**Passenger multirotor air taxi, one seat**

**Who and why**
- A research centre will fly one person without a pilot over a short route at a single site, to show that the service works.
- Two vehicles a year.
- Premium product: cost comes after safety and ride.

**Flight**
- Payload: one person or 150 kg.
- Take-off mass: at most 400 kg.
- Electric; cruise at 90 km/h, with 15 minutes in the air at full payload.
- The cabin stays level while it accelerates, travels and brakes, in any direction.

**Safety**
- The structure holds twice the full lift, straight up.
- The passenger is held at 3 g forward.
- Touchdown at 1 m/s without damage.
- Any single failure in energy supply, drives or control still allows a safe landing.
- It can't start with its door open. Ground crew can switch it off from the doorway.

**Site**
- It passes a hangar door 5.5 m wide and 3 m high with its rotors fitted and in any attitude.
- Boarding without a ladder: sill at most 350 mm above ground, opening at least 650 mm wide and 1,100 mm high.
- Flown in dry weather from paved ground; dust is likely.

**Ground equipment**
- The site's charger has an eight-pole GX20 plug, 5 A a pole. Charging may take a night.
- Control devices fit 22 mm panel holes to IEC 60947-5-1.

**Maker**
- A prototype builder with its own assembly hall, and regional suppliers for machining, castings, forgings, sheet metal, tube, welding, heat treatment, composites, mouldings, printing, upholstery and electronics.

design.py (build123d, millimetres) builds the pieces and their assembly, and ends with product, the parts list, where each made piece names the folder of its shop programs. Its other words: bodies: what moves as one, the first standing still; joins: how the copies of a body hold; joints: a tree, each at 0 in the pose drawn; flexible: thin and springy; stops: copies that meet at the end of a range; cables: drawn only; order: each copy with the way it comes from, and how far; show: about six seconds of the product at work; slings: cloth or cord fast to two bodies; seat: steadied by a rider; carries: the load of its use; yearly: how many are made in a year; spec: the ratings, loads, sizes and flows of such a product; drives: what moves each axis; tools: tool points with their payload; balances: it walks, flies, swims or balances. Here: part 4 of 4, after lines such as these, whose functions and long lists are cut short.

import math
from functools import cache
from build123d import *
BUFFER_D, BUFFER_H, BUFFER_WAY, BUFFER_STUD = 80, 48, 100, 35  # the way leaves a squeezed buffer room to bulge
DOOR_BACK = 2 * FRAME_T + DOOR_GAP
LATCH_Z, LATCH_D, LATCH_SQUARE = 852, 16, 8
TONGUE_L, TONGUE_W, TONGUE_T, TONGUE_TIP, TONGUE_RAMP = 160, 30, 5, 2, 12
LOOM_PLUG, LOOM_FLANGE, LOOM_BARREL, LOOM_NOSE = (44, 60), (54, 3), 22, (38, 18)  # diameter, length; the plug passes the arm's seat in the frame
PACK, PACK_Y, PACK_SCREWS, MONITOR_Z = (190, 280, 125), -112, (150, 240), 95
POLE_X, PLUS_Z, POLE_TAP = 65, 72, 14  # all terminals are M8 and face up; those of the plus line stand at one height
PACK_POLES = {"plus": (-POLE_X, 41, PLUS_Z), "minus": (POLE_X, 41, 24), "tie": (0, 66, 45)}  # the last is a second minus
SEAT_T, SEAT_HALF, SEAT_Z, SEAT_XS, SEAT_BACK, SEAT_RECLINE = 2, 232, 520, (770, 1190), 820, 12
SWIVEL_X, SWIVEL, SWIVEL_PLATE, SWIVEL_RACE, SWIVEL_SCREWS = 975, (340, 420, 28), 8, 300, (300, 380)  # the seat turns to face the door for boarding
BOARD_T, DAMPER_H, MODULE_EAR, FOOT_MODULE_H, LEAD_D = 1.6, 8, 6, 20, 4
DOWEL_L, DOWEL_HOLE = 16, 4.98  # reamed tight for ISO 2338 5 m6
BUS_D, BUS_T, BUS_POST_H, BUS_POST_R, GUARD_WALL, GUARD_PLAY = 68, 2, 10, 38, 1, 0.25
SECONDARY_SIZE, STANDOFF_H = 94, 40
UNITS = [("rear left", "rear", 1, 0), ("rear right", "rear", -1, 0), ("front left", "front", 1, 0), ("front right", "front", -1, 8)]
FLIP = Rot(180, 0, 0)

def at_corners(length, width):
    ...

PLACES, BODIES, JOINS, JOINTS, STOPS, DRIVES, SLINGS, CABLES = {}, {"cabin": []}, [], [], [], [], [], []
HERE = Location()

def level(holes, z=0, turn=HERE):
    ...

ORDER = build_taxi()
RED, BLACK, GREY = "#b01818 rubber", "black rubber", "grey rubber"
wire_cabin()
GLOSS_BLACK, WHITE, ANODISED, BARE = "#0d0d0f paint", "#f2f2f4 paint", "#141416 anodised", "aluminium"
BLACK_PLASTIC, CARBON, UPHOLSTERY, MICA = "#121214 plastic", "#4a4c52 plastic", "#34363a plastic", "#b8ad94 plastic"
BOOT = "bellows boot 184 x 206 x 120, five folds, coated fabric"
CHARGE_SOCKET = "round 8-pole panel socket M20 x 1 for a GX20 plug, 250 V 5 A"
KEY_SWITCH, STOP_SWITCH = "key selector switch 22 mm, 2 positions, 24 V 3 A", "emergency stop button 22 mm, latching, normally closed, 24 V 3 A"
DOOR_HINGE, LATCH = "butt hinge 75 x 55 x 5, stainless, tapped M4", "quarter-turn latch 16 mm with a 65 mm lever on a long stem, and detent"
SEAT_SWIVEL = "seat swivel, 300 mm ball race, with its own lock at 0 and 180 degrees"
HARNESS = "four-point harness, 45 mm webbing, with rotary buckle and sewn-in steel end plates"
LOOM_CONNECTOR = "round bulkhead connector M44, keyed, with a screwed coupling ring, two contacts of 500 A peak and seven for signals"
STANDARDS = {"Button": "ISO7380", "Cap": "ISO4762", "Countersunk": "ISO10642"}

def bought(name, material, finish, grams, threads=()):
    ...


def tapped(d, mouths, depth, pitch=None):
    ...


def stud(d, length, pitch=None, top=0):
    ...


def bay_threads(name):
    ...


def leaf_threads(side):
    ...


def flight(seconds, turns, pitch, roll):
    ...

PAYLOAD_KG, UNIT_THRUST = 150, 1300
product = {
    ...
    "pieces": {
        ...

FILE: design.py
        "Right propeller": bought("carbon propeller 30 x 10.5 in, clockwise", "carbon fibre", CARBON, 150),
        "Speed controller": bought("brushless speed controller 24S 120 A in a finned case, sensorless, opto-isolated, with input fuse and active braking", "aluminium", ANODISED, 300),
        "Receiver": bought("satellite receiver module 3.3 V", "ABS", BLACK_PLASTIC, 18),
        "Compass": bought("three-axis compass module 12 V 0.3 W, CAN, with its own terminator", "ABS", BLACK_PLASTIC, 15),
        "Bellows": bought(BOOT, "coated fabric", BLACK, 160),
        "Leaning bellows": bought(BOOT, "coated fabric", BLACK, 160),
        "Bellows cuff": bought(BOOT, "rubber", BLACK, 15),
        "Band": {**bought("worm-drive hose clamp 170-190 x 9, DIN 3017", "stainless steel", "stainless steel", 42), "flexible": True},
        "Bush": bought("flanged composite plain bearing bush 12 x 14 x 12, PTFE lined", "bronze", "bronze", 5),
        "Journal": bought("shoulder screw ISO 7379 12 x 16 M10, hardened and ground", "steel", "blackened steel", 38, stud(10, 16)),
        "Battery pack": bought("lithium battery pack 24S 88.8 V 25 Ah in a sealed case with burst vent, protection, monitor and thermistors", "aluminium", "#28406e paint", 12500,
                               tapped(6, level(at_corners(*PACK_SCREWS), 0, FLIP), 12) + tapped(8, [Pos(x, y - PACK_Y, z) for x, y, z in PACK_POLES.values()], POLE_TAP)),
        "Fuse": bought("fuse 500 A 150 V DC in a covered holder", "PA6", BLACK_PLASTIC, 160, bay_threads("Fuse")),
        "Contactor": bought("sealed contactor 500 A DC, coil 12 V 2 W", "PA6", BLACK_PLASTIC, 430, bay_threads("Contactor")),
        "Precharge unit": bought("precharge relay with resistor 47 ohm 50 W", "aluminium", "aluminium", 90, bay_threads("Precharge unit")),
        "Current sensor": bought("Hall current sensor 600 A", "PA6", "blue plastic", 70, bay_threads("Current sensor")),
        "Converter": bought("isolated DC-DC converter 60-110 V to 12 V 60 W", "aluminium", "aluminium", 240),
        "Backup battery": bought("lithium backup battery 11.1 V 5 Ah with its own charger, protection and thermistor", "ABS", BLACK_PLASTIC, 380),
        "Radio": bought("command and telemetry radio 12 V 3 W with a separate cut-off receiver and relay", "ABS", BLACK_PLASTIC, 110),
        "Range sensor": bought("laser range sensor 12 V 1 W", "ABS", BLACK_PLASTIC, 35),
        **{f"{name} barrier": bought(f"mica sheet 0.5 mm, cut to the {name.lower()} floor panel", "mica", MICA, grams)
           for name, grams in (("Sill", 300), ("Side", 190), ("Toe", 300), ("Tail", 110), ("Deck", 305), ("Nose", 155))},
        "Hatch seal": {**bought("silicone fire seal strip 3.8 x 3", "rubber", BLACK, 56), "flexible": True},
        "Lug": bought("tubular cable lug 50 mm2 M8, tinned", "copper", "nickel", 24),
        "Loom socket": bought(LOOM_CONNECTOR, "PA6-GF30", BLACK_PLASTIC, 110, stud(LOOM_PLUG[0], LOOM_BARREL, 1.5) + stud(*LOOM_NOSE, 1.5, LOOM_FLANGE[1] + LOOM_NOSE[1])),
        "Loom socket nut": bought(LOOM_CONNECTOR, "PA6-GF30", BLACK_PLASTIC, 6, tapped(LOOM_PLUG[0], [FLIP], 6, 1.5)),
        "Loom plug": bought(LOOM_CONNECTOR, "PA6-GF30", BLACK_PLASTIC, 125, tapped(LOOM_NOSE[0], [FLIP], LOOM_NOSE[1] + 0.5, 1.5)),
        **{f"{name.capitalize()} conduit": {**bought("slit corrugated conduit NW 29", "polypropylene", BLACK_PLASTIC, 80 if end == "rear" else 15), "flexible": True} for name, end, *_ in UNITS},
        "Main terminal": bought("crimp terminal 50 mm2 with a tapped end M6", "copper", "copper", 24, tapped(6, [HERE], 10)),
        "Charge socket": bought(CHARGE_SOCKET, "zinc", "nickel", 20, stud(20, -13, 1)),
        "Charge socket nut": bought(CHARGE_SOCKET, "brass", "nickel", 2.4, tapped(20, [FLIP], 2, 1)),
        "Cable tie": {**bought("cable tie 4.8 x 300, nylon, 220 N", "PA6", BLACK_PLASTIC, 2), "flexible": True},
        "Door cord": bought("braided polyester cord 6 mm", "cord", BLACK, 18),
        "Belly grommet": {**bought("rubber grommet for a 25 mm hole, 25 x 19, 1 mm panel", "rubber", BLACK, 2.2), "flexible": True},
        "Tray grommet": {**bought("rubber grommet for a 30 mm hole, 30 x 24, 1.5 mm panel", "rubber", BLACK, 3), "flexible": True},
        "Deck grommet": {**bought("rubber grommet for a 40 mm hole, 40 x 32, 3 mm panel", "rubber", BLACK, 6), "flexible": True},
        "Swivel base": bought(SEAT_SWIVEL, "aluminium", ANODISED, 1200, tapped(8, level(at_corners(*SWIVEL_SCREWS), 0, FLIP), SWIVEL_PLATE)),
        "Swivel top": bought(SEAT_SWIVEL, "aluminium", ANODISED, 1050, tapped(8, level(at_corners(*SWIVEL_SCREWS), 0, FLIP), SWIVEL_PLATE)),
        "Harness": bought(HARNESS, "webbing", "#8c1a1a plastic", 900),
        "Harness end": bought(HARNESS, "steel", "zinc steel", 56),
        "Key switch": bought(KEY_SWITCH, "zinc", "chrome", 40, stud(22, 14, 1)),
        "Key switch nut": bought(KEY_SWITCH, "PA6", BLACK_PLASTIC, 3, tapped(22, [FLIP], 6, 1)),
        "Key switch contacts": bought(KEY_SWITCH, "PA6", BLACK_PLASTIC, 25),
        "Key": bought(KEY_SWITCH, "brass", "chrome", 20),
        "Stop switch": bought(STOP_SWITCH, "PA6", "yellow plastic", 12, stud(22, 14, 1)),
        "Stop switch nut": bought(STOP_SWITCH, "PA6", BLACK_PLASTIC, 3, tapped(22, [FLIP], 6, 1)),
        "Stop switch contacts": bought(STOP_SWITCH, "PA6", BLACK_PLASTIC, 25),
        "Stop button": bought(STOP_SWITCH, "PA6", "red plastic", 15),
        "Door seal": bought("door seal, soft EPDM sponge, hollow D profile 14 high, 30 N/m", "rubber EPDM", BLACK, 130),
        "Fixed leaf": bought(DOOR_HINGE, "stainless steel", GLOSS_BLACK, 110, leaf_threads(1)),
        "Moving leaf": bought(DOOR_HINGE, "stainless steel", GLOSS_BLACK, 80, leaf_threads(-1)),
        "Latch barrel": bought(LATCH, "zinc", "chrome", 14, stud(LATCH_D, DOOR_BACK - 1, 1)),

        "Latch wing": bought(LATCH, "zinc", WHITE, 95, tapped(6, [Pos(0, 0, -DOOR_BACK - TONGUE_T + 0.2) * FLIP], 10)),
        "Latch nut": bought(LATCH, "steel", "zinc steel", 5, tapped(LATCH_D, [FLIP], 4, 1)),
        "Door switch": bought("inductive proximity switch 12 V, flat, that senses the latch tongue within 5 mm", "PA6", BLACK_PLASTIC, 8),
        "Cowl catch": bought("draw catch 78 x 22, bond-on", "stainless steel", "stainless steel", 45),
        "Cowl stud": bought("panel stud 14 mm, bond-on", "stainless steel", "stainless steel", 3),
        "Standoff": bought("hexagon standoff M3 x 40, male-female", "aluminium", "aluminium", 3, stud(3, 6) + tapped(3, [Pos(0, 0, STANDOFF_H)], 6)),
        "Bus post": bought("insulating standoff M4 x 10, male-female", "PA6-GF30", "red plastic", 1, stud(4, 8) + tapped(4, [Pos(0, 0, BUS_POST_H)], 7.5)),
        "Damper": bought("vibration damping standoff M3, 7 x 8, male-female", "steel", BLACK, 1, stud(3, 4.5) + tapped(3, [Pos(0, 0, DAMPER_H)], 5.5)),
        "Buffer": bought("cellular polyurethane buffer 80 x 48 on a plate with stud M12 x 35", "rubber", BLACK, 230, stud(12, BUFFER_STUD)),
        "Foot plug": bought("snap-in hole plug for a 12 mm hole", "PA6", "grey plastic", 0.7),
        "Stay plug": bought("ribbed insert for square tube 20 x 1.5", "polyethylene", BLACK_PLASTIC, 2.5),
        "Washer M6": {"bought": "ISO7089 M6"},
        "Washer M8": {"bought": "ISO7089 M8"},
        "Dowel": {"bought": f"ISO2338 5x{DOWEL_L}"},
        "Lock nut M10": {"bought": "ISO7040 M10"},
        "Root screw": {"bought": "ISO7380 M6x10", "finish": "stainless steel"},
        **{name: {"bought": f"{STANDARDS[name.split()[0]]} {name.split()[-1]}", "finish": "blackened steel"} for name in PLACES if name.split()[0] in STANDARDS},
    },
    "bodies": BODIES,
    "joins": JOINS,
    "joints": JOINTS,
    "stops": STOPS,
    "slings": SLINGS,
    "drives": DRIVES,
    "tools": [{"on": "Seat shell-1", "at": [sum(SEAT_XS) / 2, 0, SEAT_Z + SEAT_T], "payload_kg": PAYLOAD_KG}],
    "carries": [{"on": ["Seat shell-1"], "newtons": round(PAYLOAD_KG * 9.8)}],
    "balances": True,
    # 88.8 V, four rails: each pack (25 Ah) > link > 500 A fuse > link > contactor, bridged by its precharge unit > 50 mm2 silicone pair > loom plug
    #   > arm and joint > bus discs in the hub > 10 mm2 pair in each spar > 120 A speed controller with its own fuse > three 8 mm2 phases > motor.
    #   Loaded hover: a rear motor takes 5.6 of its 6.5 kW and gives 9.6 N m; a rear unit draws 250 A and a front one 200 A; 480 A each at peak.
    #   Behind the contactors a 500 A tie fuse joins each rail to the others, and the minus poles are tied too. So the packs share the load, 225 A each,
    #   and if a pack, fuse or contactor opens, the other three feed all four units with 300 A each. They last 6 minutes loaded and 15 empty.
    #   The minus lead passes the current sensor; sensor and precharge relay plug into the pack's monitor.
    # Charging, 100.8 V, 5 A a pack: a charger on the ground > one pair of the charge socket's pins > the pack's charge input.
    # 12 V, 3 A: two converters on the rear packs and the backup battery > a fuse and diodes each > key switch, which a transistor bridges in flight.
    #   Every lead that leaves the board has its own fuse: coils, radio, range sensor, compass, door switch, and two feeds to each secondary board.
    # 3.3 V, 0.5 A: a regulator on each board, for controller, inertial sensor, barometer and receiver. Joint angles come from the inertial sensors.
    # Data: each unit has its own RS-485 pair, terminated at both ends; a unit whose link falls silent holds level and sinks.
    #   CAN runs from the primary board to the compass, terminated at both, with short stubs to the packs' monitors.
    # Each secondary board throttles its four speed controllers by a signal lead in the spar; they brake electrically and report the speed.
    # Stop circuit: key switch > stop button > the radio's cut-off relay > a transistor in the return of all four coils. On the ground it cuts the drives.
    #   In flight each secondary board holds its own contactor by a second transistor, through any reset of the primary; an open stop circuit then orders a landing.
    "cables": CABLES,
    "order": ORDER,
    "show": [
        {"move": {"latch": 90}, "seconds": 0.3},
        {"move": {"door": 85, "seat": 180}, "seconds": 0.9},
        {"move": {"door": 0, "seat": 0}, "seconds": 0.9},
        {"move": {"latch": 0, "key": 90}, "seconds": 0.3},
        flight(0.8, 2, (0, 0), (0, 0)),  # hover
        flight(1, 5, (20, 20), (0, 0)),  # forward
        flight(1, 8, (0, 0), (20, 20)),  # sideways
        flight(1.2, 12, (-18, 18), (-12, 12)),  # turning on the spot
        flight(1, 15, (0, 0), (0, 0)),
    ],
    "spec": {
        "grams": 180000,
        "volts": 88.8,
        "loads": [{"on": f"Hub base-{k + 1}", "newtons": UNIT_THRUST, "way": [0, 0, 1]} for k in range(len(UNITS))],
    },
}
